To the design office,

Our health authority lends therapy equipment to patients recovering from knee surgery at home. We shall tender for a powered knee therapy machine that bends and straightens one knee of a seated patient, supplied with its own chair and a step stool. We expect to take 150 sets a year. It must serve either knee; our technician sets the side at delivery.

The knee must be moved from straight to 120 degrees at up to 15 degrees a second, with 80 N m running and 150 N m at peak and when holding. The lower leg may weigh 10 kg, and a patient may push with 430 N at the shin. Later in therapy we also want a light leg press, 30 to 100 N over at least 80 mm. The angle shown must be right within 1 degree, and a stop command must halt the knee within 2.

Patients weigh up to 150 kg. They lean on the backrest with 667 N, and sooner or later somebody will step on the foot support with 1,500 N. Knee to sole runs from 420 to 530 mm, back of hips to knee from 500 to 610 mm.

The sets go into ordinary living rooms. Each unit must pass an 800 mm doorway, and a whole set may weigh 70 kg at most, since one technician delivers it. Power is a 115 V outlet, 200 W at most. A power cut must neither drop the leg nor leave it trapped. Gaps beside moving parts must be under 8 mm or over 25 mm. IEC 60601-1 applies. Between loans we wipe everything down with disinfectant.

We can pay about 6,500 dollars a set, with any tooling included in that price, and we expect repairs to be possible with ordinary spare parts for ten years.

Regards,
Equipment Loans, Regional Health Authority

---

**What the leg asks of the machine**

1. **Load cases.** With the shin held 288 mm from the knee axis, a 10 kg lower leg needs 10 × 9.81 × 0.288 = 28 N m, and a 430 N push makes 124 N m. The 150 N m peak covers both in turn. The hardest case for the structure is the 1,500 N step on the foot support, because it acts beside the machine and not over it.

2. **An arm that turns about the knee.** A foot carriage on a straight track is simple, but between a straight and a hanging leg the foot of a long-legged patient drops by 530 mm, which a floor track can't follow. One driven horizontal shaft, 615 mm above the floor, turns an arm beside the leg. Torque at the shaft, less the arm's own weight, is then torque at the knee at every angle.

**Either knee, with one drive**

3. **A column beside the chair.** A drive built into the chair would need a second one for the other knee, or a heavy transplant. A separate wheeled column goes to either side instead. Its shaft turns 95 degrees each way from hanging, and docking ledges, handles and dock switches are doubled.

4. **The chair as part of the frame.** A 40 kg column on feet about 150 mm off its centre resists only 40 × 9.81 × 0.15 = 59 N m of tipping, against 150. So the chair docks: a tongue runs under a tab on the column's ledge and is pinned, a stay ties the wing's tail to the ledge, and a strut props the stay from the base.

5. **Fitting the patient.** The backrest slides 150 mm in steps of 25, which puts its face 483 to 633 mm behind the axis. The footplate slides on two slotted straps, 400 to 550 mm from the axis. A padded bow over the thigh holds the knee down. At peak torque it sees about 1,100 N, roughly twice the roller force, because the leg is a lever about the hip.

**Torque that stays put without power**

6. **Motor and gears.** A 60 W, 24 V motor gives 0.19 N m at 3,000 rpm. Through 20:1 planetary and 60:1 worm stages that makes 15 degrees a second and 0.19 × 1,200 × 0.4 = 91 N m, taking 40 per cent efficiency. At the 5.5 A trip it is 91 × 5.5 / 3.3 = 152 N m. A planetary gearbox alone would be more efficient, but one failed brake would drop the leg. The worm holds by itself, and a spring-applied brake backs it up.

7. **Shaft and bearings.** The step load acts about 190 mm in front of the front bearing. With 162 mm between bearings, the front one takes 1,500 × (190 + 162) / 162 = 3,260 N, within a 6205's static rating of 7,800 N. At the end of the hub's keyseat the moment is 1,500 × 0.18 = 270 N m, about 230 MPa in the 25 mm C45 shaft, which must be tempered: normalised, it breaks at 580, a factor of only 2.5. Two 6 mm plates joined by three spigoted pillars carry both bearings. The reducer rides on the shaft, and its torque arm bears on a pillar through a rubber bush, so the two bearings alone set the shaft's line.

8. **Layers of limits.** Software ends flexion at 123 degrees, a switch acts at 124 and a sprung bolt stops the arm at 125.5; the rear roller would meet the seat at 134. In extension, cam switches act 97 degrees from hanging and rubber-faced stops at 103. The docked chair presses a switch that tells the circuit which side is which.

9. **Getting the leg out.** With mains or processor dead, a rocker switch backs the arm off from a 24 V battery pack. The rollers also slide off their pins once their hand knobs are unscrewed.

**A leg press without a second motor**

10. **A passive slide.** A second motor would give any force, but it needs its own driver and safety chain, which the price doesn't carry. The roller and foot frame therefore slides 150 mm on a profile rail against two damped gas springs of 80 to 105 N together. The slide's weight works against them and leaves about 35 to 80 N at the foot. A sprung bolt locks the slide at home, and in normal running the arm turns only when it is locked.

11. **Measuring force.** One load cell sits between arm and rollers, another under the footplate. The foot cell is only 20 mm high: at full reach its corner swings at √(580² + 65²) = 584 mm, which leaves 31 mm over the floor.

**Making 150 a year for the price**

12. **No moulds.** A moulded housing would load its tool onto few sets. Column, hood and console are laser-cut and folded 1.5 mm sheet, steel below and aluminium for the console. Folds need straight lines and room for the die, hence the plain boxes. Motor, reducer, switches, rail, wheels, castors and the step stool are catalogue items, which also helps with the ten years of spares.

- *Laser-cut and folded:* column, hood, console, drive plates, ledges, dock strut.
- *Laser-cut flat:* base, gussets, foot straps, footplate, dock wings.
- *Milled aluminium:* upper arm, slider; the roller yoke and cross bar in 7075-T6. Aluminium keeps the swinging mass down.
- *Turned:* shaft, hub, bearing housings, pillars, collar.
- *Chair:* sawn and bent S355 tube, 25 × 1.5 mm, but with a 3 mm wall in the cross rails and 2.5 mm in the backrest's slide, notched and welded; routed and lacquered plywood under foam and vinyl-coated cloth.

**Wiring**

13. **Leads through the shaft.** Three arm leads run through the shaft's 10 mm bore and a groove in the upper arm, so they twist instead of sweeping past the patient. A loop follows the slide and a coil follows the footplate. Each lead parts at a coupler on the arm. The controller faces a hatch in the rear cover, through which its plugs can be reached.

**Order of assembly**

1. Weld and coat column, hood, console, chair frame and wings separately.
2. Build the drive on the bench, lower it onto four studs in the column, fill the side gaps with shims and bolt it.
3. Fit the axle, then the rear cover with supply and controller, then the wheels.
4. Fit the hood with its console, then hub, arm, slide, gas springs, rollers and foot frame.
5. Plug in all leads through the hatch; set angle, load cells and limits.
6. Complete the chair, fit stay and strut, and dock it.

For service, the hatch gives access to plugs and fuse. The drive lifts out upward once arm, hub and hood are off.

**Check against the brief**

- Knee travel: met, −5 to 123 degrees.
- Speed: 15 degrees a second at the motor's rated 3,000 rpm, with no margin; to be tested under load.
- 80 N m running, 150 N m peak: 91 and 152 N m calculated at the shaft, on the assumed efficiency. Held level, the arm itself takes roughly 8 × 9.81 × 0.3 = 24, leaving the leg 67 and 128: missed. A counterbalance or a stronger drive within the 200 W must be worked out.
- Holding 150 N m: missed with the arm level, since its own 24 makes that 174 at the shaft, over the reducer's 170. The worm and brake are there for it, but the changed drive must cover this too.
- 10 kg leg, 430 N at the shin: 28 and 124 N m, each within the peak. Together they make 152 N m, or 176 with the arm: missed, and over the reducer's 170 too. The changed drive must cover this.
- Leg press: missed for short legs. The press starts with the footplate at 400 mm and ends at the leg's own length, so a 490 mm lower leg gets 90 mm and one under 480 mm gets less than the 80 asked for, down to 20 at 420 mm. The force, about 35 to 80 N, lies within the 30 to 100 asked for but doesn't span it; to be tested. The buyer should be asked whether short legs may have less stroke and whether 35 to 80 N is enough.
- Angle within 1 degree: to be tested; an absolute ring reads the shaft itself.
- Halt within 2 degrees: to be tested.
- 150 kg patient: with all the weight on one seat rail, 750 N × 123 mm would give 150 MPa in a 1.5 mm wall, and sitting on the seat's front edge would bring that rail to 150 × 353 / 190 = 280 MPa. S355 breaks at 470, a factor of 1.7 where IEC 60601-1 asks for 2.5. The cross rails' 3 mm wall raises the section modulus from 614 to 1,022 mm³: 280 × 614 / 1,022 = 168 MPa, a factor of 2.8. Sitting on the front edge also pulls on the rear fastening tabs; to be tested. The step stool has no load rating yet; it needs one for 150 kg.
- Backrest at 667 N: estimated at 165 MPa at the slide's pin holes, with the load near the top; to be tested. The slide's 2.5 mm wall gives 470 / 165 = 2.8 against breaking; 1.5 mm would see 220 MPa and give only 2.1.
- 1,500 N step: missed on paper. With the arm hanging and no help from the dock, each front foot takes about 1,000 N, own weight included, and the 6 mm toe beyond its gusset reaches 1,000 × 67 / 222 = 300 MPa, over the 235 MPa yield. The cross bar sees an estimated 200 MPa, too near the 240 at which 6061-T6 yields, so it has the yoke's 7075-T6, which yields at about 460. To be tested docked. Undocked, the feet carry all 1,500 + 392 N and the machine tips. With the arm 43 degrees forward, as drawn, the step puts 1,500 × 0.492 × sin 43° = 503 N m on a reducer good for 170; a support or overload clutch has to be designed. Thicker toes must reach under the load, their size and the gap above them to be worked out. The model below doesn't have them yet, and its release waits for them.
- Leg and thigh lengths: met, 400 to 550 and 483 to 633 mm for 420 to 530 and 500 to 610.
- Doorway: met. The chair is about 720 mm wide over its plunger knob and a turned-out castor, with the wings folded; the machine is about 360 mm wide with its arm hanging and its stay taken off, or about 590 mm with the stay on.
- Set mass: the pieces add up to about 65 kg, under 70; to be weighed with the thicker toes and the changed drive.
- Power: about 160 W at 24 V at the motor's peak, or some 185 W from the outlet if the supply reaches 87 per cent efficiency; to be measured.
- Power cut: to be tested, both holding and backing off.
- Gaps: to be measured, with these worked out. At 130 degrees of flexion the rear roller and foot strap would come within 25 mm of seat and thigh bow; ending 7 degrees sooner leaves over 30 mm. The hood's handles start 85 mm behind its front, which leaves about 60 mm to the bow when that is raised by hand to its top hole; at 27 mm it would be 4, and at 52 the handle would stand over the dock pin and bar its way up. The bow is 44 mm wide and passes the hood's side at 26 mm; a width of 50 would leave 23. At the shortest reach the cross bar stands 449 − 92 = 357 mm from the axis, 34 mm from the roller yoke and 26 from the reach knobs; 16 mm nearer the knee it would leave 18 and 10. At the plate it has 5. The heel strap's posts, 32 mm long and 34 from the middle, keep 30 mm from the yoke and more from the knobs. Over the base the foot frame clears toes and gussets by barely more than 25 mm, which leaves nothing for tolerances or thicker toes; the other gaps are to be measured.
- IEC 60601-1: missed as drawn. Its home-use part, 60601-1-11, asks for class II in movable equipment, and this mains side is earthed, class I. Inlet, supply and insulation must change before testing.
- Wiping down: missed on bare steel. Rail, hub, dock studs and heel posts can rust under disinfectant and need stainless steel or plating. A felt thigh pad on hook and loop would have to be changed between patients, so pad and strap have a vinyl skin, are glued to the bow and are wiped with the rest. The plywood under the seat and behind the backrest is lacquered.
- Either knee: met for the knee's movement, but moving the thigh clamp and the strut needs a hex key. A single post for the heel strap would stand at the toes for the other knee, and it is smooth and thread-locked, so there is one on each side, clear of the hanger's screws. The strap itself isn't in the model yet.
- 6,500 dollars: not costed; to be priced before we tender. Folded sheet, catalogue drive parts and the passive slide serve it.
- Ten years of repairs: not proven; catalogue parts and screwed joints serve it, but supply of our own controller board must be secured.

design.py (build123d, millimetres) builds the pieces and their assembly, and ends with product, the parts list, where each made piece names the folder of its shop programs. Its other words: bodies: what moves as one, the first standing still; joins: how the copies of a body hold; joints: a tree, each at 0 in the pose drawn; stops: copies that meet at the end of a range; couples: gears, screws, belts and cables; followers: pushed along until they touch; cables: drawn only; order: each copy with the way it comes from, and how far; show: about six seconds of the product at work; beside: lies by the product; carries: the load of its use; yearly: how many are made in a year; spec: the ratings, loads, sizes and flows of such a product; drives: what moves each axis; tools: tool points with their payload; unit: two parts of one bought reducer or screw. Part 1 of 5:

FILE: design.py
"""X10 knee rehabilitation machine: wheeled column with one driven arm, docking chair and step stool."""

import math
import re
from collections import namedtuple
from functools import cache

from build123d import *


X, Y, Z = Vector(1, 0, 0), Vector(0, 1, 0), Vector(0, 0, 1)
PITCH = {3: 0.5, 4: 0.7, 5: 0.8, 6: 1.0, 8: 1.25, 10: 1.5}
CLEAR = {3: 3.4, 4: 4.5, 5: 5.5, 6: 6.6, 8: 9.0, 10: 11.0}
SINK = {3: 6.8, 4: 9.0, 6: 13.5, 8: 18.0, 10: 22.5}  # for ISO 10642 heads
CLINCH_HOLE = {4: 5.4, 5: 6.4}
STANDOFF_HOLE = {3: 4.2, 4: 7.1, 5: 7.1}
DRILL_POINT = 0.3  # height of a 118 degree point over its diameter

# Holes of one kind: their mouths, the way they go in, and their size. A tapped hole has the thread's size as d, and its pitch as fine if that isn't the coarse one.
Holes = namedtuple("Holes", "points into d depth tap blind sink ream fine", defaults=(False, False, 0, False, 0))


def pitch_of(holes):
    return (holes.fine or PITCH[holes.d]) if holes.tap else 0


def around(radius, *angles):
    return [(radius * math.cos(math.radians(a)), radius * math.sin(math.radians(a))) for a in angles]


def grid(xs, ys, zs):
    return [(x, y, z) for x in xs for y in ys for z in zs]


def lifted(points, z):
    return [(x, y, z) for x, y in points]


def both(size):
    return (-size, size)


DIAGONAL, UPRIGHT = (45, 135, 225, 315), (0, 90, 180, 270)

# ---------------------------------------------------------------- column
SHEET, SHEET_BEND = 1.5, 1.5
DECK, PIVOT = 750, 615  # heights above the floor
HOOD_DEPTH, HOOD_HALF = 280, 102
HOOD_EDGE, HOOD_TAIL = 516, 425  # lower edge of the hood, in front and behind the arch
ARCH = [(135, HOOD_EDGE), (207, 484), (267, HOOD_TAIL)]
WRAP_TOP, WRAP = 663, 0.3
COLUMN_HALF, COLUMN_FRONT, COLUMN_TOP = 96, 3.5, 735
INNER_HALF = COLUMN_HALF - SHEET
FLANGE, FRONT_TOP, COVER_TOP, COVER_TIP = 24, 670, 429, 15
FOOT_HIGH, BASE = 6, 6
FLOOR = FOOT_HIGH + BASE  # top of the base plate
TOE = [(-4, 52), (-114, 156), (-96, 178), (2, HOOD_HALF)]
FOOT_AT, TOE_HOLE_AT, FOOT_STUD = (-91, 155), (-66, 141), 14
BASE_WINDOW, PAN, PAN_LAP = (220, 140), 1, 8  # a plain pan closes the base under the mains parts; the air comes in by the service cover
STRUT_AT, STRUT_EAR = (190, 122), 24  # an ear on each side takes the dock strut
GUSSET_ROOT, GUSSET_ANGLE, GUSSET_LONG, GUSSET_HIGH = (COLUMN_FRONT, 90), 140, 48, 20  # stays 25 off the foot frame's swing
PLATE = 4  # gussets, ledges, dock tabs and axle brackets
BASE_HOLES = [Holes([(x, way * y, BASE) for x, y in (FOOT_AT, STRUT_AT) for way in (-1, 1)], -Z, 6, BASE, tap=True)]
HOOD_SCREWS = [(17, 622), (145, 709), (268, 708), (268, 650), (268, 475)]
COVER_SCREWS = [(267, z) for z in (50, 206, 362)]
HUB_HOLE = 42.5
SIDE_WINDOW = (185, 150)  # under the hood: a hand reaches switches and leads through it
STOP_BUTTON_X, STOP_BUTTON_HOLE = 25, 22.3
ROCKER_AT, ROCKER_CUT = (-44, 695), (21, 35)
SOCKET_AT, SOCKET_CUT = (51, 694), (41, 19)
HANDLE_D, HANDLE_WALL, HANDLE_Z, HANDLE_X, HANDLE_OUT, HANDLE_BEND = 16, 1.5, 727, (85, 262), 50, 26  # starts behind the raised thigh bow and the dock pin's way up
BACKING, BACKING_X, BACKING_FOOT = 3, (8, 278), 716  # spreads the handle's load
LEDGE_X, LEDGE_Z, LEDGE_OUT, LEDGE_RISE, LEDGE_BEND = (35, 278), 412, 142, 34, 4
DOCK_AT, DOCK_HOLE, DOCK_STUD_X, DOCK_TAB_Z, DOCK_TAB_R, DOCK_PIN_LONG = (56, 125), 8.4, 228, 430, 17, 35
DOCK_SWITCH_RISE, DOCK_SWITCH_TRAVEL = 9, 4  # the docked chair presses the switch of its side
LEDGE_HOLES = [Holes([(DOCK_AT[0], COLUMN_HALF + PLATE, DOCK_SWITCH_RISE)], -Y, 8, PLATE, tap=True, fine=1)]
BRACE_AT, BRACE_HIGH, BRACE = (66, 420), 55, 2  # ties both walls together where the chair bears on a ledge
STUD_D, STUD_LONG = 8, 36
STUD_OUTER = [(0, STUD_D), (STUD_LONG, STUD_D)]
STUD_HOLES = [Holes([(0, 0, 0)], Z, 5, 11, tap=True, blind=True)]  # screwed on from below
WHEEL_D, WHEEL_WIDE, WHEEL_Y, AXLE_X, AXLE_D = 200, 48, 148, 320, 12
AXLE_Z, WHEEL_HUB = WHEEL_D / 2, 44
AXLE_HALF = WHEEL_Y + WHEEL_HUB / 2 + 0.5
SLEEVE_D, SLEEVE_WALL = 20, 3.5
AXLE_SLEEVE = WHEEL_Y - WHEEL_HUB / 2 - COLUMN_HALF - PLATE
AXLE_HOLES = [Holes([(0, 0, way * AXLE_HALF)], Z * -way, 6, 16, tap=True, blind=True) for way in (-1, 1)]

DECK_PATH = [(HOOD_DEPTH, DECK), (0, DECK), (0, HOOD_EDGE)]
FRONT_PATH = [(FLANGE, INNER_HALF), (0, INNER_HALF), (0, -INNER_HALF), (FLANGE, -INNER_HALF)]
SERVICE_HALF = INNER_HALF - 0.3
SERVICE_PATH = [(x, math.copysign(SERVICE_HALF, y)) for x, y in FRONT_PATH]
LEDGE_PATH = [(COLUMN_HALF, LEDGE_RISE), (COLUMN_HALF, -PLATE), (LEDGE_OUT, -PLATE)]

# ---------------------------------------------------------------- console
CONSOLE_HALF, CONSOLE_FLOOR, CONSOLE_TOP = 140, 762, 947
CONSOLE_FRONT, CONSOLE_KNEE, CONSOLE_BACK, CONSOLE_LEAN, CONSOLE_EAVE = 135, 790, 276, 29, 10
CONSOLE_BROW = CONSOLE_FRONT + (CONSOLE_TOP - CONSOLE_KNEE) * math.tan(math.radians(CONSOLE_LEAN))
CONSOLE_FACE = [(CONSOLE_BROW, CONSOLE_TOP), (CONSOLE_FRONT, CONSOLE_KNEE), (CONSOLE_FRONT, CONSOLE_FLOOR)]
CONSOLE_PATH = [(CONSOLE_BACK + CONSOLE_EAVE, CONSOLE_TOP - 11), (CONSOLE_BACK + CONSOLE_EAVE, CONSOLE_TOP), *CONSOLE_FACE, (CONSOLE_BACK, CONSOLE_FLOOR)]
CHEEK_PATH = [(CONSOLE_FRONT, -CONSOLE_HALF), (CONSOLE_BACK, -CONSOLE_HALF), (CONSOLE_BACK, 22 - CONSOLE_HALF)]
LID_Y, LID_Z = 128, (785, 915)  # screws of the console's back
# the plinth spans the deck, so that a hand on the console bears on the hood's sides and not on the sheet between them
PLINTH_X, PLINTH, PLINTH_BORE, PLINTH_BOLTS = 205, (110, 196), 26, [(x, y) for x in both(40) for y in both(84)]
PLINTH_HIGH, PLINTH_WINDOW, PLINTH_WINDOW_Y = CONSOLE_FLOOR - DECK, (86, 52), 48
PLINTH_HOLES = [Holes(lifted(PLINTH_BOLTS, PLINTH_HIGH), -Z, CLEAR[5], PLINTH_HIGH)]
SCREEN_UP, BEZEL, DISPLAY, SCREEN_CUT, SCREEN_DEEP = 92, (192, 125), (155, 86), (179, 112), 30
SCREEN_SCREWS, SCREEN_BRACKET_Y, SCREEN_BRACKET_WIDE = 60, 30, 20
SCREEN_BRACKET_PATH = [(-97, -SHEET), (-97, -SCREEN_DEEP - SHEET), (97, -SCREEN_DEEP - SHEET), (97, -SHEET)]
RESET_Z, RESET_HOLE = 777, 12.2
AERIAL_AT, AERIAL_HOLE = (250, 795), 6.5
MODEM_AT, MODEM, MODEM_SCREWS = (-45, 820), (90, 60, 24), 30
BATTERY_AT, BATTERY, BATTERY_SCREWS = (58, 820), (108, 60, 32), 40  # backs the arm off when the mains or the processor fails

# ---------------------------------------------------------------- drive, along the shaft from the hood's front
SWING, FLEXION, POSE = 95, 33, 43  # from hanging: away from the docked chair, toward it, and the arm as it stands
WORM_RATIO, PLANET_RATIO = 60, 20
# bearings 6205 in front and 6304 behind, on seats ground to k6; all else slides over them onto seats that are SLIP smaller
SHAFT_D, TAIL_SEAT, SLIP, SHAFT_BORE, BEARING_D, BEARING_WIDE = 25, 20, 0.03, 10, 52, 15
KEY_WIDE, KEY_SEAT, KEY_HIGH, KEY_SUNK, KEYWAY_TOP = 8, 7.97, 7, 4, 15.8  # DIN 6885, seat P9
# a shim locates the front bearing; the rear one has none and floats 0.5 each way, as does the reducer's sleeve on its key
FRONT_BEARING, CAM_AT, CAM_THICK, REDUCER_AT, REAR_BEARING, FLEXION_CAM_AT, FLEXION_CAM_THICK, RING_AT = 16, 48, 20, 114.5, 178, 200, 10, 217
SHAFT_NOSE, SHAFT_SEAT, SHAFT_END, NUT_D, NUT_PITCH, RING_BORE = -29, -15, 237, 16, 1.5, 15
SHAFT_OUTER = [(SHAFT_NOSE, NUT_D), (SHAFT_SEAT, NUT_D), (SHAFT_SEAT, SHAFT_D - SLIP), (FRONT_BEARING - 1, SHAFT_D - SLIP), (FRONT_BEARING, SHAFT_D),
               (FRONT_BEARING + BEARING_WIDE, SHAFT_D), (FRONT_BEARING + BEARING_WIDE, 31), (CAM_AT, 31), (CAM_AT, SHAFT_D - SLIP), (REAR_BEARING, SHAFT_D - SLIP),
               (REAR_BEARING, TAIL_SEAT), (REAR_BEARING + BEARING_WIDE + 3, TAIL_SEAT), (REAR_BEARING + BEARING_WIDE + 4, TAIL_SEAT - SLIP), (RING_AT, TAIL_SEAT - SLIP),
               (RING_AT, RING_BORE - SLIP), (SHAFT_END, RING_BORE - SLIP)]
SHAFT_INNER = [(SHAFT_NOSE, SHAFT_BORE), (SHAFT_END, SHAFT_BORE)]
SHAFT_FLAT = TAIL_SEAT / 2 - 1  # clocks the flexion cam
HUB_KEY, LONG_KEY = (-3, 25), (88.5, 80)  # middle and length; square ends, so that all of the flank carries
REDUCER_CENTRES, REDUCER_FACE, REDUCER_SLEEVE, REDUCER_INPUT, REDUCER_SPIGOT, REDUCER_BOLTS = 50, 42, 46, 80, 70, 42.5  # worm reducer, size 50
SHAFT_GROOVES = [(SHAFT_SEAT - 2.65, 2.65, 13.7), (REAR_BEARING + BEARING_WIDE, 1.3, 19), (REDUCER_AT + REDUCER_SLEEVE + 0.5, 1.3, 23.9)]  # thread relief; DIN 471 grooves
# Three spigoted pillars make one carrier of the two plates, and its two bearings alone set the shaft's line.
# The reducer rides on the shaft; its torque arm bears on the lower pillar through a rubber bush.
DRIVE_PLATE, DRIVE_BEND, DRIVE_HALF, FRONT_PLATE, REAR_PLATE = 6, 8, 80, 35, 168.5
PILLARS, PILLAR_D, PILLAR_HOLE, PILLAR_SPIGOT, PILLAR_WASHER, PILLAR_LONG = [(-70, -62), (-70, 62), (70, -62)], 16, 12, 5, 3, REAR_PLATE - FRONT_PLATE - DRIVE_PLATE
PILLAR_OUTER = [(-PILLAR_SPIGOT, PILLAR_HOLE - 0.1), (0, PILLAR_HOLE - 0.1), (0, PILLAR_D), (PILLAR_LONG, PILLAR_D), (PILLAR_LONG, PILLAR_HOLE - 0.1), (PILLAR_LONG + PILLAR_SPIGOT, PILLAR_HOLE - 0.1)]
PILLAR_HOLES = [Holes([(0, 0, z)], Z * way, 6, 20, tap=True, blind=True) for z, way in ((-PILLAR_SPIGOT, 1), (PILLAR_LONG + PILLAR_SPIGOT, -1))]
TORQUE_ARM, TORQUE_ARM_D, TORQUE_EYE, TORQUE_BUSH_D, TORQUE_BUSH_LONG = 6, 104, 48, 32, 14
TORQUE_ARM_HOLES = [Holes(lifted(around(REDUCER_BOLTS, *DIAGONAL), TORQUE_ARM), -Z, CLEAR[8], TORQUE_ARM), Holes(lifted(PILLARS[2:], TORQUE_ARM), -Z, TORQUE_BUSH_D, TORQUE_ARM, ream=True)]
# The plates' flanges reach to the column's corners, where side and end wall lie double. The carrier goes in with 2 a side to spare and rests on four studs;
# shims, picked from 0.5 to 4 thick, fill the gaps, and the bolts have 1 of play each way.
DRIVE_SHIM, DRIVE_SHIM_SIZE, DRIVE_BOLT_PITCH, DRIVE_BOLT_HOLE, DRIVE_BOLT_LONG = 2, (18, 130), 110, 8, 12
DRIVE_SIDE, DRIVE_SHIMS, DRIVE_RESTS = INNER_HALF - SHEET - DRIVE_SHIM, [(17, PIVOT - 15), (266, PIVOT)], [(x, PIVOT - DRIVE_HALF - 2) for x in (32, 245)]
FRONT_BOLTS, REAR_BOLTS = ([(x, z + rise) for rise in both(DRIVE_BOLT_PITCH / 2)] for x, z in DRIVE_SHIMS)
FRONT_FLANGE, REAR_FLANGE, REAR_WINDOW = 7 - FRONT_PLATE, 276 - REAR_PLATE, (120, 66)
FRONT_PLATE_PATH = [(DRIVE_SIDE, FRONT_FLANGE), (DRIVE_SIDE, DRIVE_PLATE), (-DRIVE_SIDE, DRIVE_PLATE), (-DRIVE_SIDE, FRONT_FLANGE)]
REAR_PLATE_PATH = [(-DRIVE_SIDE, REAR_FLANGE), (-DRIVE_SIDE, 0), (DRIVE_SIDE, 0), (DRIVE_SIDE, REAR_FLANGE)]
HOUSING_FLANGE, HOUSING_FLOOR, SHIM = 8, 19, 1
HOUSING_MOUTH = HOUSING_FLOOR - BEARING_WIDE - SHIM
HOUSING_OUTER = [(-3, REDUCER_SPIGOT), (0, REDUCER_SPIGOT), (0, 100), (HOUSING_FLANGE, 100), (HOUSING_FLANGE, 66), (22, 66)]
HOUSING_INNER = [(-3, BEARING_D), (HOUSING_FLOOR, BEARING_D), (HOUSING_FLOOR, 45), (22, 45)]
HOUSING_GROOVES = [(HOUSING_MOUTH - 2.15, 2.15, 55)]  # DIN 472 groove
HOUSING_HOLES = [Holes(lifted(around(REDUCER_BOLTS, *UPRIGHT), HOUSING_FLANGE), -Z, CLEAR[6], HOUSING_FLANGE)]
SPACER_LONG, SPACER_EDGE = 6, 0.3
SPACER_OUTER, SPACER_INNER = [(0, 31), (SPACER_LONG, 31)], [(0, SHAFT_D + 0.2), (SPACER_LONG, SHAFT_D + 0.2)]
CAM_BASE, CAM_DWELL, CAM_LOBE, CAM_THROW, LUG_LONG, LUG_WIDE = 32, 35, 28, 16, 72, 20
CAM_HOLES = [Holes([(CAM_BASE, 0, CAM_THICK / 2)], -X, 6, CAM_BASE - KEYWAY_TOP, tap=True)]  # a set screw on the key
STOP_AT = around(62, *both(56))  # the lug meets the buffers at 103 degrees
POST_D, POST_LONG, BUFFER_D = 16, CAM_AT + CAM_THICK - FRONT_PLATE - DRIVE_PLATE, 24
POST_OUTER = [(0, POST_D), (POST_LONG, POST_D)]
POST_HOLES = [Holes([(0, 0, 0)], Z, 10, 17, tap=True, blind=True)]
# Two sprung bolts stand in the lug's way, each at 35.5 degrees from hanging: a knee angle of 125.5, well before the rear roller meets the seat.
# The docked chair's switch draws the one that would stop the leg from straightening.
STOP_BOLTS, STOP_BOLT_THREAD, STOP_BOLT_D, STOP_BOLT_STROKE = around(64, 180 + 50, 180 - 50), 24, 12, 6
STOP_BOLT_ENDS, STOP_BOLT_TIP = (-22, DRIVE_PLATE + 5), CAM_AT - FRONT_PLATE + STOP_BOLT_STROKE - 1
SWITCH_RADIUS, SWITCH_ANGLE, SWITCH_THICK, SWITCH_SPACER = 50.4, 28, 10.3, 10  # the ramp trips them at about 97 degrees; the dwell lifts them 2.5 and no more
SWITCH_HOLES = [(5.15, 11.1), (-5.15, -11.1)]  # V3 microswitch
# Behind the rear bearing a second cam trips a switch at 34 degrees from hanging, a knee angle of 124, and holds it pressed from there on.
# There is one such switch each way; the docked chair bridges the one that would stop the leg from straightening.
FLEXION_HUB, FLEXION_LOBE, FLEXION_RAMP = 20, (45, 42), (39, 54)  # radius; radius and half angle of the dwell and of the ramps' feet
FLEXION_RADIUS, FLEXION_ANGLE, FLEXION_SPACER, LEVER_PRESSED = 60.4, 102, 25, 13.4
FLEXION_CAM_HOLES = [Holes([(0, 0, FLEXION_CAM_THICK)], -Z, TAIL_SEAT, FLEXION_CAM_THICK, ream=True),
                     Holes([(FLEXION_HUB, 0, FLEXION_CAM_THICK / 2)], -X, 5, FLEXION_HUB - SHAFT_FLAT, tap=True)]
SWITCH_PLACES = [Rot(0, 0, a) * Pos(SWITCH_RADIUS, 0) for a in both(SWITCH_ANGLE)]
FLEXION_PLACES = [Rot(0, 0, a) * Pos(FLEXION_RADIUS, 0, SWITCH_THICK * (a < 0)) * Rot(180 * (a < 0), 0, 0) for a in both(FLEXION_ANGLE)]  # both levers trail
SWITCH_SCREWS, FLEXION_SCREWS = ([tuple((place * Pos(hole)).position)[:2] for place in places for hole in SWITCH_HOLES] for places in (SWITCH_PLACES, FLEXION_PLACES))
READER_SHEET, READER_SCREWS, READER_FOOT = 3, [(-37.6, y) for y in both(14)], [(-72, y) for y in both(12)]
READER_RISE = RING_AT - REAR_PLATE - DRIVE_PLATE
READER_PATH = [(-80, 0), (-52, 0), (-52, READER_RISE - READER_SHEET), (-27, READER_RISE - READER_SHEET)]
READER_HOLES = [Holes(lifted(READER_SCREWS, READER_RISE), -Z, 3, READER_SHEET, tap=True), Holes(lifted(READER_FOOT, READER_SHEET), -Z, CLEAR[5], READER_SHEET)]  # wide, to set the reading gap
FRONT_FLANGE_HOLES, REAR_FLANGE_HOLES = ([Holes([(PIVOT - z, way * DRIVE_SIDE, x - plate) for x, z in bolts], Y * -way, 6, DRIVE_PLATE, tap=True) for way in (-1, 1)]
                                         for plate, bolts in ((FRONT_PLATE, FRONT_BOLTS), (REAR_PLATE, REAR_BOLTS)))
CARRIER_HOLES = [Holes(lifted(around(REDUCER_BOLTS, *UPRIGHT), 0), Z, 6, DRIVE_PLATE, tap=True), Holes(lifted(PILLARS, 0), Z, PILLAR_HOLE, DRIVE_PLATE)]
FRONT_PLATE_HOLES = [*FRONT_FLANGE_HOLES, *CARRIER_HOLES, Holes(lifted(STOP_BOLTS, 0), Z, STOP_BOLT_THREAD, DRIVE_PLATE, tap=True, fine=1.5),
                     Holes(lifted(SWITCH_SCREWS, 0), Z, 3, DRIVE_PLATE, tap=True), Holes(lifted(STOP_AT, 0), Z, CLEAR[10], DRIVE_PLATE)]
REAR_PLATE_HOLES = [*REAR_FLANGE_HOLES, *CARRIER_HOLES, Holes(lifted(READER_FOOT, 0), Z, 4, DRIVE_PLATE, tap=True), Holes(lifted(FLEXION_SCREWS, 0), Z, 3, DRIVE_PLATE, tap=True)]
MOTOR_LONG, MOTOR_FLANGE, MOTOR_BOLTS, MOTOR_SHAFT, TAIL_D = 196, 8, around(32.5, *DIAGONAL), 9, 6  # flange and shaft IEC 56 B14
BRAKE_LONG, BRAKE_BOLTS, ENCODER_LONG, ENCODER_BOLTS = 25, around(20, 0, 120, 240), 15, around(11, 90, 270)

# ---------------------------------------------------------------- electrics, seen from inside the service cover
TRAY_STANDOFF, TRAY_SPACER, TRAY_SCREWS = 16, 40, [(-78, 28), (18, 28), (-78, 408), (78, 408), (78, 205)]
TRAY_GROMMET_AT, TRAY_GROMMET = (60, 250), (30, 24)
SUPPLY_AT, SUPPLY, SUPPLY_SCREWS = (-28, 152), (115, 215, 30), grid(both(25), both(75), [0])
INLET_AT, INLET_CUT = (60, 135), (27.5, 47.5)  # IEC 60320 C14
EARTH_AT, COVER_EARTH, BOND_Z, TOP_EARTH, HATCH_EARTH = (44, 203), (62, 78), 470, (222, -62), (-52, 254)
BOARD_AT, BOARD, BOARD_THICK, BOARD_LIFT = (0, 335), (160, 110), 1.6, 8
BOARD_SCREWS = [(x, y) for x in (-75, 0, 75) for y in both(50)]
# the controller faces the hatch, through which its plugs, fuse and trimmers are reached, and the stud for the earth leads of column and hood
HATCH_AT, HATCH_WINDOW, HATCH = (0, 317), (162, 162), (180, 202)
HATCH_SCREWS = [(x, HATCH_AT[1] + y) for x in both(55) for y in both(92)]
PLUG_HIGH = 14
PLUGS = {"supply": (-58, -47), "encoder": (-14, -48), "motor": (30, -47), "brake": (46, -47), "hand": (66, 12), "limits": (-65, 27), "dock": (-67, 36), "reset": (-51, 36),
         "stop": (-58, 47), "console": (-36, 47), "jog": (-20, 47), "latch": (-10, 47), "angle": (16, 47), "arm cell": (37, 47), "foot cell": (58, 47), "battery": (4, 40), "bolts": (19, 39)}

# ---------------------------------------------------------------- arm: x from the pivot to the foot, y across, z from a plane just off the hood toward the chair
HUB_NECK, HUB_BACK, HUB_FACE, HUB_SPIGOT, HUB_BOLTS, DOWEL_AT = 40, 19, 29, 2, around(25, *DIAGONAL), (-26, 0)
ARM_OUT = 8  # the arm's zero plane stands this far off the hood, so that the arm passes the chair's leg with more than 25 to spare
HUB_NOSE = SPACER_LONG - FRONT_BEARING - ARM_OUT
HUB_OUTER = [(HUB_NOSE, HUB_NECK), (HUB_BACK, HUB_NECK), (HUB_BACK, 64), (HUB_FACE, 64), (HUB_FACE, HUB_NECK - 0.04), (HUB_FACE + HUB_SPIGOT, HUB_NECK - 0.04)]
HUB_FLOOR, WASHER_THICK = 1 - SHAFT_SEAT - ARM_OUT, 5
HUB_INNER = [(HUB_NOSE, SHAFT_D), (HUB_FLOOR, SHAFT_D), (HUB_FLOOR, 34), (HUB_FACE + HUB_SPIGOT, 34)]
WASHER_OUTER, WASHER_INNER = [(0, 32), (WASHER_THICK, 32)], [(0, NUT_D + 0.5), (WASHER_THICK, NUT_D + 0.5)]
HUB_HOLES = [Holes(lifted(HUB_BOLTS, HUB_FACE), -Z, 8, HUB_FACE - HUB_BACK, tap=True), Holes(lifted([DOWEL_AT], HUB_FACE), -Z, 5.98, HUB_FACE - HUB_BACK, ream=True)]
COLLAR_ENDS, COLLAR_EDGE = (1.5 - ARM_OUT, 18 - ARM_OUT), 0.8
COLLAR_OUTER, COLLAR_INNER = [(z, 47) for z in COLLAR_ENDS], [(z, HUB_NECK - 0.1) for z in COLLAR_ENDS]
ARM_THICK, ARM_TOP, ARM_END, ARM_HALF, ARM_TIP, ARM_TAPER = 15, -32, 408, 28, 21, 230
ARM_FACE, HUB_RECESS = HUB_FACE + ARM_THICK, HUB_SPIGOT + 0.5
GROOVE, GROOVE_DEEP, GROOVE_TURN, GROOVE_OUT, GROOVE_LID = 10, 7, 170, 33, (38, 180)  # way of three leads
GROOVE_SCREWS = grid((GROOVE_LID[0] + 10, GROOVE_LID[1] - 10), (9,), [HUB_FACE])
RAIL_HIGH, RAIL_PITCH, CARRIAGE_HIGH, CARRIAGE_LONG, CARRIAGE_BOLTS, TRAVEL = 10, 40, 16, 58.8, 12.5, 150  # miniature rail 15
RAIL_SCREWS = [(x, 0) for x in range(ARM_TOP + RAIL_PITCH // 2, ARM_END, RAIL_PITCH)]
CARRIAGES = (0, 224)  # they meet no stop at either end
# The slide's home stop stands in one of the rail's counterbores and runs in a closed groove under the slider, which covers it all the way:
# nothing stands in the way of the slider's end.
END_STOP_X, END_STOP_D, END_STOP_HIGH, RAIL_COUNTERBORE, END_GROOVE_DEEP = RAIL_SCREWS[5][0], 9, 8.5, (6, 4.5), 3
END_STOP_OUTER = [(0.5 - RAIL_COUNTERBORE[1], RAIL_COUNTERBORE[0] - 0.1), (0, RAIL_COUNTERBORE[0] - 0.1), (0, END_STOP_D), (END_STOP_HIGH, END_STOP_D)]
END_STOP_HOLES, END_STOP_EDGE = [Holes([(0, 0, END_STOP_HIGH)], -Z, CLEAR[3], END_STOP_HIGH - END_STOP_OUTER[0][0], sink=SINK[3])], 0.3
# The restrictor is a sprung bolt that locks the slide at home; its switch lets the motor run only while it is back in its hole.
# A leg press starts with the footplate drawn right in and the bow at its top hole, so that the knee stands about 110 above the axis, and ends at the leg's own length.
# The controller draws the bolt for it between 40 and 65 degrees from hanging
DETENT_AT, DETENT_HOLE, STRIP, BOLT_D, BOLT_STROKE, RESTRICTOR_D, RESTRICTOR_TOP, CHANNEL = (40, -17), 8.6, 3, 8, 4, 20, 82, 8
STRIP_SCREWS = [(DETENT_AT[0] + x, DETENT_AT[1]) for x in (-9, TRAVEL + 9)]
STRIP_HOLES = [Holes(lifted(STRIP_SCREWS, STRIP), -Z, CLEAR[3], STRIP, sink=SINK[3])]
# Two damped gas springs of 80 to 105 N together bring the slide home. Its own weight works against them, the less the higher the arm stands,
# which grades the press from 35 to 80 N
SPRINGS, SPRING_D, ROD_D, SPRING_BLOCK, SLIDE_BUFFER = [(y, 52) for y in both(23.5)], 12, 4, 12, 8
LUGS, LUG_BACK, LUG_GAP, SPRING_STUD = (51, 62), 48, 18, 7
SPRING_MOUTH, SPRING_BLOCK_SCREWS = LUGS[1] + TRAVEL + SLIDE_BUFFER, [(y, HUB_FACE + ARM_THICK / 2) for y in both(11)]
SPRING_BLOCK_HOLES = [Holes(lifted(SPRING_BLOCK_SCREWS, SPRING_BLOCK), -Z, CLEAR[6], SPRING_BLOCK), Holes(lifted(SPRINGS, 0), Z, 4, SPRING_BLOCK, tap=True)]
ARM_HOLES = [Holes(lifted(HUB_BOLTS, ARM_FACE), -Z, CLEAR[8], ARM_THICK, sink=SINK[8]),
             Holes(lifted(RAIL_SCREWS + STRIP_SCREWS, ARM_FACE), -Z, 3, ARM_THICK, tap=True),
             Holes(GROOVE_SCREWS, Z, 3, 7, tap=True, blind=True),
             Holes(lifted([DOWEL_AT], HUB_FACE), Z, 6.02, ARM_THICK, ream=True),
             Holes([(ARM_END, y, z) for y, z in SPRING_BLOCK_SCREWS], -X, 6, 15, tap=True, blind=True)]
CELL, CELL_HOLES, CELL_WEB = (150, 30, 20), (6, 25), 7  # single-point load cell: length, height, width; M6 holes from each end
SLIDER_BACK, SLIDER_END, SLIDER_HALF, SLIDER_WEB, SLIDER_EDGE = ARM_FACE + CARRIAGE_HIGH, ARM_END - TRAVEL, 30.5, 5, 1.2
COVER_FACE, COVER_HALF, COVER_TOP_END, COVER_SKIRT = 91.5, 32, -35, (50, 64, 40)
COVER_STEPS, COVER_GROMMET_AT, COVER_GROMMET = (58, 90), (74, 77), (16, 12)
SLIDER_FACE = COVER_FACE - SHEET
ARM_CELL_X, ARM_CELL_PAD, ARM_CELL_Z, CUTTER_CORNER = 60, 14, 77.5, 6
# a post of the slider stands in a hole of the yoke's tongue and takes what would overload the cell
OVERLOAD_X, OVERLOAD_D, OVERLOAD_GAP = 232, 12, 1
COVER_PATH = [(-COVER_HALF, COVER_SKIRT[2]), (-COVER_HALF, COVER_FACE), (COVER_HALF, COVER_FACE), (COVER_HALF, COVER_SKIRT[2])][::-1]
FACE_SCREWS, SIDE_SCREWS = grid((CARRIAGES[0], OVERLOAD_X), [0], [SLIDER_FACE]), grid((0, 44, 105, 123), [SLIDER_HALF], [SLIDER_BACK + 6])
CARRIAGE_SCREWS = grid([c + x for c in CARRIAGES for x in both(CARRIAGE_BOLTS)], both(CARRIAGE_BOLTS), [SLIDER_BACK + SLIDER_WEB])
SLIDER_HOLES = [Holes(grid([ARM_CELL_X + x for x in CELL_HOLES], [SLIDER_HALF], [ARM_CELL_Z]), -Y, CLEAR[6], SLIDER_HALF - ARM_CELL_PAD, sink=SINK[6]),
                Holes(CARRIAGE_SCREWS, -Z, CLEAR[3], SLIDER_WEB, sink=SINK[3]), Holes(FACE_SCREWS, -Z, 4, 9, tap=True, blind=True),
                Holes(SIDE_SCREWS, -Y, 4, 8, tap=True, blind=True), Holes(lifted([DETENT_AT], SLIDER_FACE), -Z, RESTRICTOR_D, SLIDER_FACE - SLIDER_BACK, tap=True, fine=1.5),
                Holes([(LUGS[0], y, z) for y, z in SPRINGS], X, ROD_D, LUGS[1] - LUGS[0], tap=True)]
ROLLER_X, ROLLER_Y, ROLLER_D, ROLLER_LONG, ROLLER_EDGE = 288, 99, 100, 143, 12
YOKE_BACK, YOKE_FACE, YOKE_X, YOKE_HALF, YOKE_LOBE, TONGUE = 67.5, 87.5, (262, 295), 130, 323, 12
TONGUE_Y = ARM_CELL_PAD - CELL[1]
STRAP_WIDE, STRAP, STRAP_FACE, CLAMP_X, REACH, REACH_STUD = 50, 10, 74, 311, (-92, 58), 22  # the footplate sets from 400 to 550
STRAP_GUIDES = [[y + side for side in both(STRAP_WIDE / 2 + 0.3)] for y in both(ROLLER_Y)]
YOKE_HOLES = [Holes(grid([ARM_CELL_X + CELL[0] - x for x in CELL_HOLES], [TONGUE_Y - TONGUE], [ARM_CELL_Z]), Y, CLEAR[6], TONGUE, sink=SINK[6]),
              Holes(grid([ROLLER_X], both(ROLLER_Y), [STRAP_FACE]), Z, CLEAR[10], YOKE_FACE - STRAP_FACE, sink=SINK[10]),
              Holes(grid([CLAMP_X], both(ROLLER_Y), [STRAP_FACE]), Z, 8, YOKE_FACE - STRAP_FACE, tap=True),
              Holes([(OVERLOAD_X, 0, YOKE_BACK)], Z, OVERLOAD_D + 2 * OVERLOAD_GAP, YOKE_FACE - YOKE_BACK)]
PIN_D, PIN_LONG, CORE_D, CORE_WALL, BUSH_RIM, BUSH_PLAY = 20, 143, 28, 2, 2, 0.5
CORE_LONG = PIN_LONG - 2 * BUSH_RIM - BUSH_PLAY
PIN_OUTER = [(0, PIN_D), (PIN_LONG, PIN_D)]
PIN_HOLES = [Holes([(0, 0, 0)], Z, 10, 25, tap=True, blind=True), Holes([(0, 0, PIN_LONG)], -Z, 10, 16, tap=True, blind=True)]
CORE_SEAT, BUSH_LONG = 25, 20  # the tube is reamed at both ends, and the bushes are pressed in
CORE_HOLES = [Holes([(0, 0, z)], Z * way, CORE_SEAT, BUSH_LONG, ream=True) for z, way in ((0, 1), (CORE_LONG, -1))]
BUSH_OUTER = [(0, CORE_D), (BUSH_RIM, CORE_D), (BUSH_RIM, CORE_SEAT + 0.1), (BUSH_LONG, CORE_SEAT + 0.1)]
BUSH_INNER, BUSH_EDGE = [(0, PIN_D + 0.5), (BUSH_LONG, PIN_D + 0.5)], 0.4
CAP_D, CAP_HIGH, CAP_STUD = 38, 9, 10  # a hand knob: without it the roller slides off its pin and frees the leg, with or without power
BAR_X, BAR_Y, BAR_BACKS, BAR_WAIST, BAR_ROOT = (449, 487), (-124, 150), (52, 60, 43, 34), 34, 66  # its back at heel, waist, toe and at the hanger's root
STRAP_SCREWS = [(459, -13), (477, 13)]
STRAP_HOLES = [Holes(lifted(STRAP_SCREWS, STRAP), -Z, CLEAR[6], STRAP)]
HEEL_POSTS, HEEL_POST_LONG = [(y, 67) for y in both(34)], 32  # one for each knee; they pass the gas springs and the hanger's screws
HEEL_OUTER, HEEL_GROOVES = [(-12, 6), (0, 6), (0, 11), (HEEL_POST_LONG - 7, 11), (HEEL_POST_LONG - 7, 18, 2), (HEEL_POST_LONG, 18, 3)], [(-2, 2, 4.6)]
# The foot frame bears a person who steps on the plate. Four screws draw a low load cell up to the hanger and the cross bar, so that nothing lies under the cell:
# at the longest reach it clears the floor by 31, the plate's corners by 33.
FOOT_CELL, FOOT_CELL_HOLES, FOOT_CELL_ROWS, FOOT_CELL_WEB, FOOT_CELL_Y, FOOT_CELL_Z = (180, 20, 30), (6, 20), both(8), 5, 50, BAR_BACKS[3]
HANGER_SCREWS, FOOT_SCREWS = ([(FOOT_CELL_Y + y, z) for y in FOOT_CELL_ROWS for z in zs]
                              for zs in ([FOOT_CELL_Z + z for z in FOOT_CELL_HOLES], [FOOT_CELL_Z + FOOT_CELL[0] - z for z in FOOT_CELL_HOLES]))
BAR_HOLES = [Holes([(x, y - ROLLER_Y, STRAP_FACE - STRAP) for x, y in STRAP_SCREWS], -Z, 6, STRAP_FACE - STRAP - BAR_BACKS[0], tap=True),
             Holes([(x, y + ROLLER_Y, STRAP_FACE - STRAP) for x, y in STRAP_SCREWS], -Z, 6, 13, tap=True, blind=True),
             Holes([(BAR_X[0], y, z) for y, z in HANGER_SCREWS], X, CLEAR[6], BAR_X[1] - BAR_X[0]),
             Holes([(BAR_X[0], *at) for at in HEEL_POSTS], X, 6, 15, tap=True, blind=True)]
FOOTPLATE_X, FOOTPLATE, FOOTPLATE_Z, FOOTPLATE_HALF, FOOTPLATE_CORNER, SPREADER = 492, 6, (62, 243), 170, 32, 4
FOOT_SLOTS, FOOT_HOLE_Z, SPREADER_SCREWS = [(y, 138) for y in both(116)], 155, [(-32, z) for z in (159, 177, 195)]
FOOT_CELL_X = FOOTPLATE_X + FOOTPLATE + SPREADER
HANGER_LONG = FOOT_CELL_X - BAR_X[1]
HANGER_HOLES = [Holes(lifted(HANGER_SCREWS, 0), Z, CLEAR[6], HANGER_LONG)]
FOOTPLATE_HOLES = [Holes(lifted(FOOT_SCREWS + SPREADER_SCREWS, 0), Z, CLEAR[6], FOOTPLATE, sink=SINK[6])]
SPREADER_HOLES = [Holes(lifted(FOOT_SCREWS, 0), Z, CLEAR[6], SPREADER), Holes(lifted(SPREADER_SCREWS, 0), Z, 6, SPREADER, tap=True)]

# ---------------------------------------------------------------- chair, from the floor midway between its front legs
TUBE, TUBE_WALL, CHAIR_WIDE, CHAIR_DEEP, CHAIR_YAW = 25, 1.5, 606, 510, 2
CROSS_WALL, BACK_SLIDE_WALL = 3, 2.5  # for a patient on the seat's front edge, and for the pin holes under the backrest's load
LEG_X = CHAIR_WIDE / 2
CASTOR_HIGH, CASTOR_D, CASTOR_TRAIL, CASTOR_TURNS, INSERT_RIM = 70, 50, 22, (-105, -15, 75, 20), 3
LEG_FOOT, ARMREST_Z, ARMREST_BEND, POST_TOP = CASTOR_HIGH + INSERT_RIM, 730, 110, 755
INSERT_OUTER = [(0, TUBE), (INSERT_RIM, TUBE), (INSERT_RIM, TUBE - 2 * TUBE_WALL - 0.3), (20, TUBE - 2 * TUBE_WALL - 0.3)]
INSERT_HOLES = [Holes([(0, 0, 0)], Z, 10, 20, tap=True)]
COPE_TIP = 5  # a coped end stops this short of the other tube's middle
WING = 6
SEAT_RAIL_TOP, DOCK_RAIL_Z, STRETCHER_Z, SEAT_RAILS, BACK_RAIL_Z = 510, LEDGE_Z - WING / 2, 290, (190, 380), 690
BATTEN, BATTEN_WIDE = 18, 40  # battens lift the seat clear of the rear roller, which would meet it only at a knee angle of 134
SEAT_RAIL_Z, SEAT_SCREW_X, PAD_SCREWS, PAD_Y = SEAT_RAIL_TOP - TUBE / 2, 180, (150, 350), (95, 400)
TAB, TAB_WIDE, TAB_OUT, PAD_SLEEVE_D, PAD_SLEEVE_WALL, PAD_SLEEVE_LONG = 3, 24, 24, 8, 1, 27  # solid metal under the seat's and the pads' screws
# The back slides forward in steps of 25, from 633 to 483 behind the knee axis, to bring each patient's knee onto that axis
BACK_STEP, BACK_TRAVEL, BACK_SLEEVE, BACK_SLEEVE_WALL, BACK_SLEEVE_Y, BACK_PIN_Y, BACK_PIN_LONG, BACK_PLATE = 25, 150, 30, 2, (502, 572), 545, 40, 5
BACK_SLIDE_Z, BACK_SLIDE_Y = BACK_RAIL_Z + (TUBE + BACK_SLEEVE) / 2, (CHAIR_DEEP - TUBE / 2, BACK_SLEEVE_Y[1] + BACK_TRAVEL)
BACK_SLEEVE_HOLES = [Holes([(0, BACK_PIN_Y, BACK_SLEEVE / 2)], -Z, DOCK_HOLE, BACK_SLEEVE)]
BACK_SLIDE_HOLES = [Holes(grid([0], range(BACK_PIN_Y, BACK_PIN_Y + BACK_TRAVEL + 1, BACK_STEP), [TUBE / 2]), -Z, DOCK_HOLE, TUBE)]
SADDLE, SADDLE_R, SADDLE_PLAY = 4, 22, 0.3  # a plate on each side of the sleeve is welded round the rail and twists it as a whole
Cushion = namedtuple("Cushion", "half ends clips corner thick screws")
SEAT = Cushion(262, (27, 420), ((72, 130), (41, 41)), 25, 42, [(x, y) for x in both(SEAT_SCREW_X) for y in (SEAT_RAILS[0] + TAB_OUT, SEAT_RAILS[1] - TAB_OUT)])
BACK = Cushion(274, (616, 987), ((24, 24), (80, 80)), 25, 45, [(x, BACK_SLIDE_Z + z) for x in both(32) for z in both(52)])
PLYWOOD, VINYL, CUSHION_EDGE, TEE_NUT_HOLE = 12, 1, 13, 7.5
BATTEN_HOLES = [Holes([(0, y, BATTEN) for _, y in SEAT.screws[:2]], -Z, CLEAR[6], BATTEN)]
WING_REACH, WING_TONGUE, WING_COLLARS, WING_AT = 49, 108, (0, 150), (40, 150)  # the front collar along its rail: docked, stowed
# Each ring is two like halves, screwed to the wing round the coated rail
RING_D, RING_BORE_D, RING_LONG, RING_HEEL, RING_SCREW, WING_ROOT, WING_STUD = 42, TUBE + 0.8, 20, (36, 16), (26, 5), 14, 12
# The tongue runs up the ledge, under the tab and against the wall
TONGUE_WIDE, TONGUE_HIGH, TONGUE_NOSE, TONGUE_TAIL, TONGUE_LEAD = 20, 17, 24, 60, (8, 4)
TONGUE_HOLES = [Holes([(0, -WING_TONGUE, z)], Z * way, DOCK_HOLE, TONGUE_HIGH / 2, sink=15) for z, way in ((0, 1), (TONGUE_HIGH, -1))]
# A stay from the ledge's stud to the wing's tail and a strut from the stay to the base make column and chair one frame:
# the column neither turns about the pin nor tilts under the knee's torque. Both go over to the other side with the column.
STAY_AT, STAY_STUD, STAY_PAST, STAY_BEVEL = (85, 155), 30, 14, 30
STRUT_ALONG, STRUT, STRUT_WIDE, STRUT_FLANGE, STRUT_BEND = 140, 6, 20, 16, 10
WING_HOLES = [Holes([(*STAY_AT, WING / 2)], -Z, 8, WING, tap=True)]
STAY_RUN = Vector(STAY_AT[0] - WING_REACH, STAY_AT[1] + WING_TONGUE).rotate(Axis.Z, CHAIR_YAW) - X * (DOCK_STUD_X - DOCK_AT[0])
STAY_LONG = round(STAY_RUN.length, 1)
STAY_ENDS = (-STAY_PAST, STAY_LONG + STAY_PAST + 7)  # the far end is cut to a ramp for the wing
STAY_HOLES = [Holes([(x, 0, TUBE / 2)], -Z, d, deep) for x, d, deep in ((0, DOCK_HOLE, TUBE), (STAY_LONG, 10, TUBE), (STRUT_ALONG, CLEAR[6], TUBE), (STRUT_ALONG, 11.5, 2 * TUBE_WALL))]
STRUT_RUN = Vector(DOCK_STUD_X, DOCK_AT[1]) + STAY_RUN.normalized() * STRUT_ALONG - Vector(STRUT_AT)
STRUT_LONG, STRUT_HIGH = round(STRUT_RUN.length, 1), LEDGE_Z - FLOOR - STRUT
STRUT_PATH = [(-STRUT_FLANGE, 0), (STRUT_FLANGE + STRUT, 0), (STRUT_LONG - STRUT_FLANGE, STRUT_HIGH), (STRUT_LONG + STRUT_FLANGE + STRUT, STRUT_HIGH)]
STRUT_HOLES = [Holes([(0, 0, STRUT)], -Z, CLEAR[6], STRUT), Holes([(STRUT_LONG, 0, STRUT_HIGH + STRUT)], -Z, 6, STRUT, tap=True)]
DOCK_RAIL_HOLES = [Holes([tuple(X * (at + y - CHAIR_DEEP / 2) + out * TUBE / 2) for y in WING_COLLARS], -out, CLEAR[6], TUBE) for at, out in zip(WING_AT, (Z, Y))]  # for the knobs
RING_HOLES = [*[Holes([(RING_SCREW[0], RING_HEEL[1], z)], -Y, d, RING_HEEL[1] - WING / 2, tap=d == 5) for z, d in zip(both(RING_SCREW[1]), (5, CLEAR[5]))],
              Holes([(0, RING_D / 2, 0)], -Y, 6, (RING_D - RING_BORE_D) / 2 + 1, tap=True)]
# The thigh post is square and runs in a welded socket, whose two blocks are bolted through sleeves in the leg; an index plunger on the outer side sets its height.
# As drawn the bow is parked on the seat; its eight working holes put the pad 106 to 211 above it. For the other knee the socket goes on the other leg upside down,
# the plunger in its other boss, and the post turns half round.
THIGH_POST_Y, THIGH_POST, THIGH_POST_EDGE, THIGH_POST_FOOT, THIGH_LIFT, THIGH_STEP, THIGH_HOLES = -41, 20, 1.5, 281, 180, 15, 8  # it stands off the leg by the blocks
INDEX_PIN, INDEX_THREAD, CLAMP_SLEEVE_HOLE, CLAMP_SLEEVE_LONG, CLAMP_SLEEVE_EDGE = 6, 20, 14, 28, 0.3
CLAMP_SLEEVE_OUTER = [(z, CLAMP_SLEEVE_HOLE - 0.2) for z in both(CLAMP_SLEEVE_LONG / 2)]
CLAMP_SLEEVE_HOLES = [Holes([(0, 0, CLAMP_SLEEVE_LONG / 2)], -Z, CLEAR[8], CLAMP_SLEEVE_LONG)]
CLAMP_SOCKET, CLAMP_SOCKET_WALL, CLAMP_SOCKET_PAST, BLOCKS_Z, BLOCK_D, INDEX_BOSS_D = 25, 2, 12, (375, 519), 16, 20
BLOCK_LONG, INDEX_X = -THIGH_POST_Y - (CLAMP_SOCKET + CLAMP_SLEEVE_LONG) / 2, THIGH_POST / 2 + 0.5 + INDEX_THREAD
INDEX_BOSS_LONG = INDEX_X - CLAMP_SOCKET / 2
BLOCK_HOLES, INDEX_BOSS_HOLES = [Holes([(0, 0, BLOCK_LONG)], -Z, 8, BLOCK_LONG, tap=True)], [Holes([(0, 0, INDEX_BOSS_LONG)], -Z, 12, INDEX_BOSS_LONG, tap=True, fine=1.5)]
CLAMP_SOCKET_HOLES = [Holes(grid([CLAMP_SOCKET / 2], [0], BLOCKS_Z), -X, 12.5, CLAMP_SOCKET_WALL + 1)]
THIGH_LIFTS = [0, *(THIGH_LIFT - THIGH_STEP * k for k in range(THIGH_HOLES))]
THIGH_POST_HOLES = [Holes(grid([THIGH_POST / 2], [0], [BLOCKS_Z[1] - lift for lift in THIGH_LIFTS]), -X, INDEX_PIN + 0.2, INDEX_PIN, blind=True)]
ARMREST_HOLES = [Holes(grid([0], PAD_SCREWS, [ARMREST_Z + TUBE / 2]), -Z, PAD_SLEEVE_D + 0.2, TUBE), Holes(grid([0], [TUBE / 2], BLOCKS_Z), -Y, CLAMP_SLEEVE_HOLE, TUBE)]
BOW_CENTRE, BOW_RADIUS, BOW, BOW_Y, BOW_ARC = (112, 330), 287, 12, (THIGH_POST_Y - 22, THIGH_POST_Y + 22), (-22, 42.5)  # arcs in degrees from upright
BOW_CLIP = 11  # its corners at the post are clipped, so that they don't stand out beside it
THIGH_PAD, THIGH_PAD_Y, THIGH_PAD_ARC = 16, (-118, 36), (-37, 11)  # pad and strap end 25 short of the arm's cover
WEBBING, WEBBING_Y, WEBBING_ARC, BAND_ANGLE = 2, (-108, -16), (-42, 12), -18
POST_MITRE = math.degrees(math.asin((LEG_X - BOW_CENTRE[0]) / BOW_RADIUS))
THIGH_POST_TOP = BOW_CENTRE[1] + BOW_RADIUS * math.cos(math.radians(POST_MITRE)) - 0.45
STOOL_AT, STOOL_TOP, STOOL_FOOT, STOOL_HIGH, STOOL_SLOT, STOOL_SLOT_X = (-432, -98), (182, 236), (222, 290), 210, (84, 24), -16
STOOL_DOTS = [(x, (row - 3.5) * 27.5) for x in (-68, -43, -18, 18, 43, 68) for row in range(8) if x != -18 or row in (0, 1, 6, 7)]

# ================================================================ features that many pieces share
def facing(point, way):
    """A place whose z axis points the given way."""
    return Plane(origin=point, z_dir=way).location


def hole_form(holes):
    """What one hole takes away, from its mouth at z = 0 upward."""
    radius, depth = holes.d / 2, holes.depth
    mouth = [(holes.sink / 2, 0), (radius, holes.sink / 2 - radius)] if holes.sink else [(radius, 0)]
    floor = [(radius, depth), (0, depth)]
    if holes.blind:
        core, deeper = (holes.d - pitch_of(holes)) / 2, depth + 3 * pitch_of(holes)
        floor = [(radius, depth), *[(core, depth), (core, deeper)] * holes.tap, (0, deeper + 2 * core * DRILL_POINT)]
    with BuildPart() as form:
        with BuildSketch(Plane.XZ):
            Polygon((0, 0), *mouth, *floor, align=None)
        revolve(axis=Axis.Z)
    return form.part


def drill(table):
    for holes in table:
        form = hole_form(holes)
        add([facing(point, holes.into) * form for point in holes.points], mode=Mode.SUBTRACT)


def bent_section(path, thick, radius):
    """Section of a folded sheet: one face follows the path, and the metal lies to the left of it."""
    points = [Vector(*p) for p in path]
    lefts = [Z.cross(b - a).normalized() for a, b in zip(points, points[1:])]
    normals = [lefts[0], *((a + b) / (1 + a.dot(b)) for a, b in zip(lefts, lefts[1:])), lefts[-1]]
    others = [p + n * thick for p, n in zip(points, normals)]
    with BuildSketch() as section:
        Polygon(*[(p.X, p.Y) for p in points + others[::-1]], align=None)
        for k in range(1, len(points) - 1):
            inside, outside = (others[k], points[k]) if lefts[k - 1].cross(lefts[k]).Z > 0 else (points[k], others[k])
            fillet(section.vertices().sort_by_distance(inside)[0], radius)
            fillet(section.vertices().sort_by_distance(outside)[0], radius + thick)
    return section.sketch


def turned_section(outer, inner=(), edge=0.5):
    """Half section of a round piece from rows (z, diameter[, corner radius]); its other outside corners get a lead-in chamfer."""
    rows = [*outer, *(inner[::-1] or [(outer[-1][0], 0), (outer[0][0], 0)])]
    corners = [Vector(row[1] / 2, row[0]) for row in rows]
    with BuildSketch() as section:
        Polygon(*[(c.X, c.Y) for c in corners], align=None)
        for k, row in enumerate(rows):
            before, after = corners[k] - corners[k - 1], corners[(k + 1) % len(rows)] - corners[k]
            vertex = section.vertices().sort_by_distance(corners[k])[0]
            if len(row) > 2:
                fillet(vertex, row[2])
            elif row[1] and before.normalized().cross(after.normalized()).Z > 0.9:
                chamfer(vertex, edge)
    return section.sketch


def turn(outer, inner=(), edge=0.5):
    revolve(Plane.XZ * turned_section(outer, inner, edge), Axis.Z)


def ring(outside, inside, start, end, mode=Mode.ADD):
    """A cylinder or sleeve along z."""
    with BuildSketch() as face:
        Circle(outside / 2)
        if inside:
            Circle(inside / 2, mode=Mode.SUBTRACT)
    extrude(Plane.XY.offset(start) * face.sketch, end - start, mode=mode)


def block(xs, ys, zs, mode=Mode.ADD):
    with Locations((min(xs), min(ys), min(zs))):
        Box(abs(xs[1] - xs[0]), abs(ys[1] - ys[0]), abs(zs[1] - zs[0]), align=(Align.MIN,) * 3, mode=mode)


def square_tube(plane, across, wall, start, end):
    with BuildSketch() as face:
        RectangleRounded(across, across, 2 * wall)
        RectangleRounded(across - 2 * wall, across - 2 * wall, wall, mode=Mode.SUBTRACT)
    extrude(plane.offset(start) * face.sketch, end - start)


def keyway(start, end, wide=KEY_WIDE, top=KEYWAY_TOP):
    block((0, top), both(wide / 2), (start, end), Mode.SUBTRACT)


def nearest(sketch, *points):
    return [sketch.vertices().sort_by_distance((*p, 0))[0] for p in points]


def symmetric(half):
    """An outline from its half on the side of +y."""
    return [*half, *[(x, -y) for x, y in half[::-1]]]


# ================================================================ column
def make_base():
    with BuildPart() as base:
        with BuildSketch() as plan:
            Polygon(*symmetric([(HOOD_DEPTH, HOOD_HALF), *TOE[::-1]]), align=None)
            fillet(plan.vertices(), 6)
            with Locations((STRUT_AT[0], 0)):
                SlotCenterToCenter(2 * STRUT_AT[1], STRUT_EAR, rotation=90)
            with Locations((HOOD_DEPTH / 2, 0)):
                RectangleRounded(*BASE_WINDOW, 20, mode=Mode.SUBTRACT)
            with Locations(*symmetric([TOE_HOLE_AT])):
                Circle(3, mode=Mode.SUBTRACT)
        extrude(amount=BASE)
        drill(BASE_HOLES)
    return base.part


def make_floor_pan():
    with BuildPart() as pan:
        with BuildSketch():
            RectangleRounded(*[size + 2 * PAN_LAP for size in BASE_WINDOW], 20)
        extrude(amount=PAN)
    return pan.part
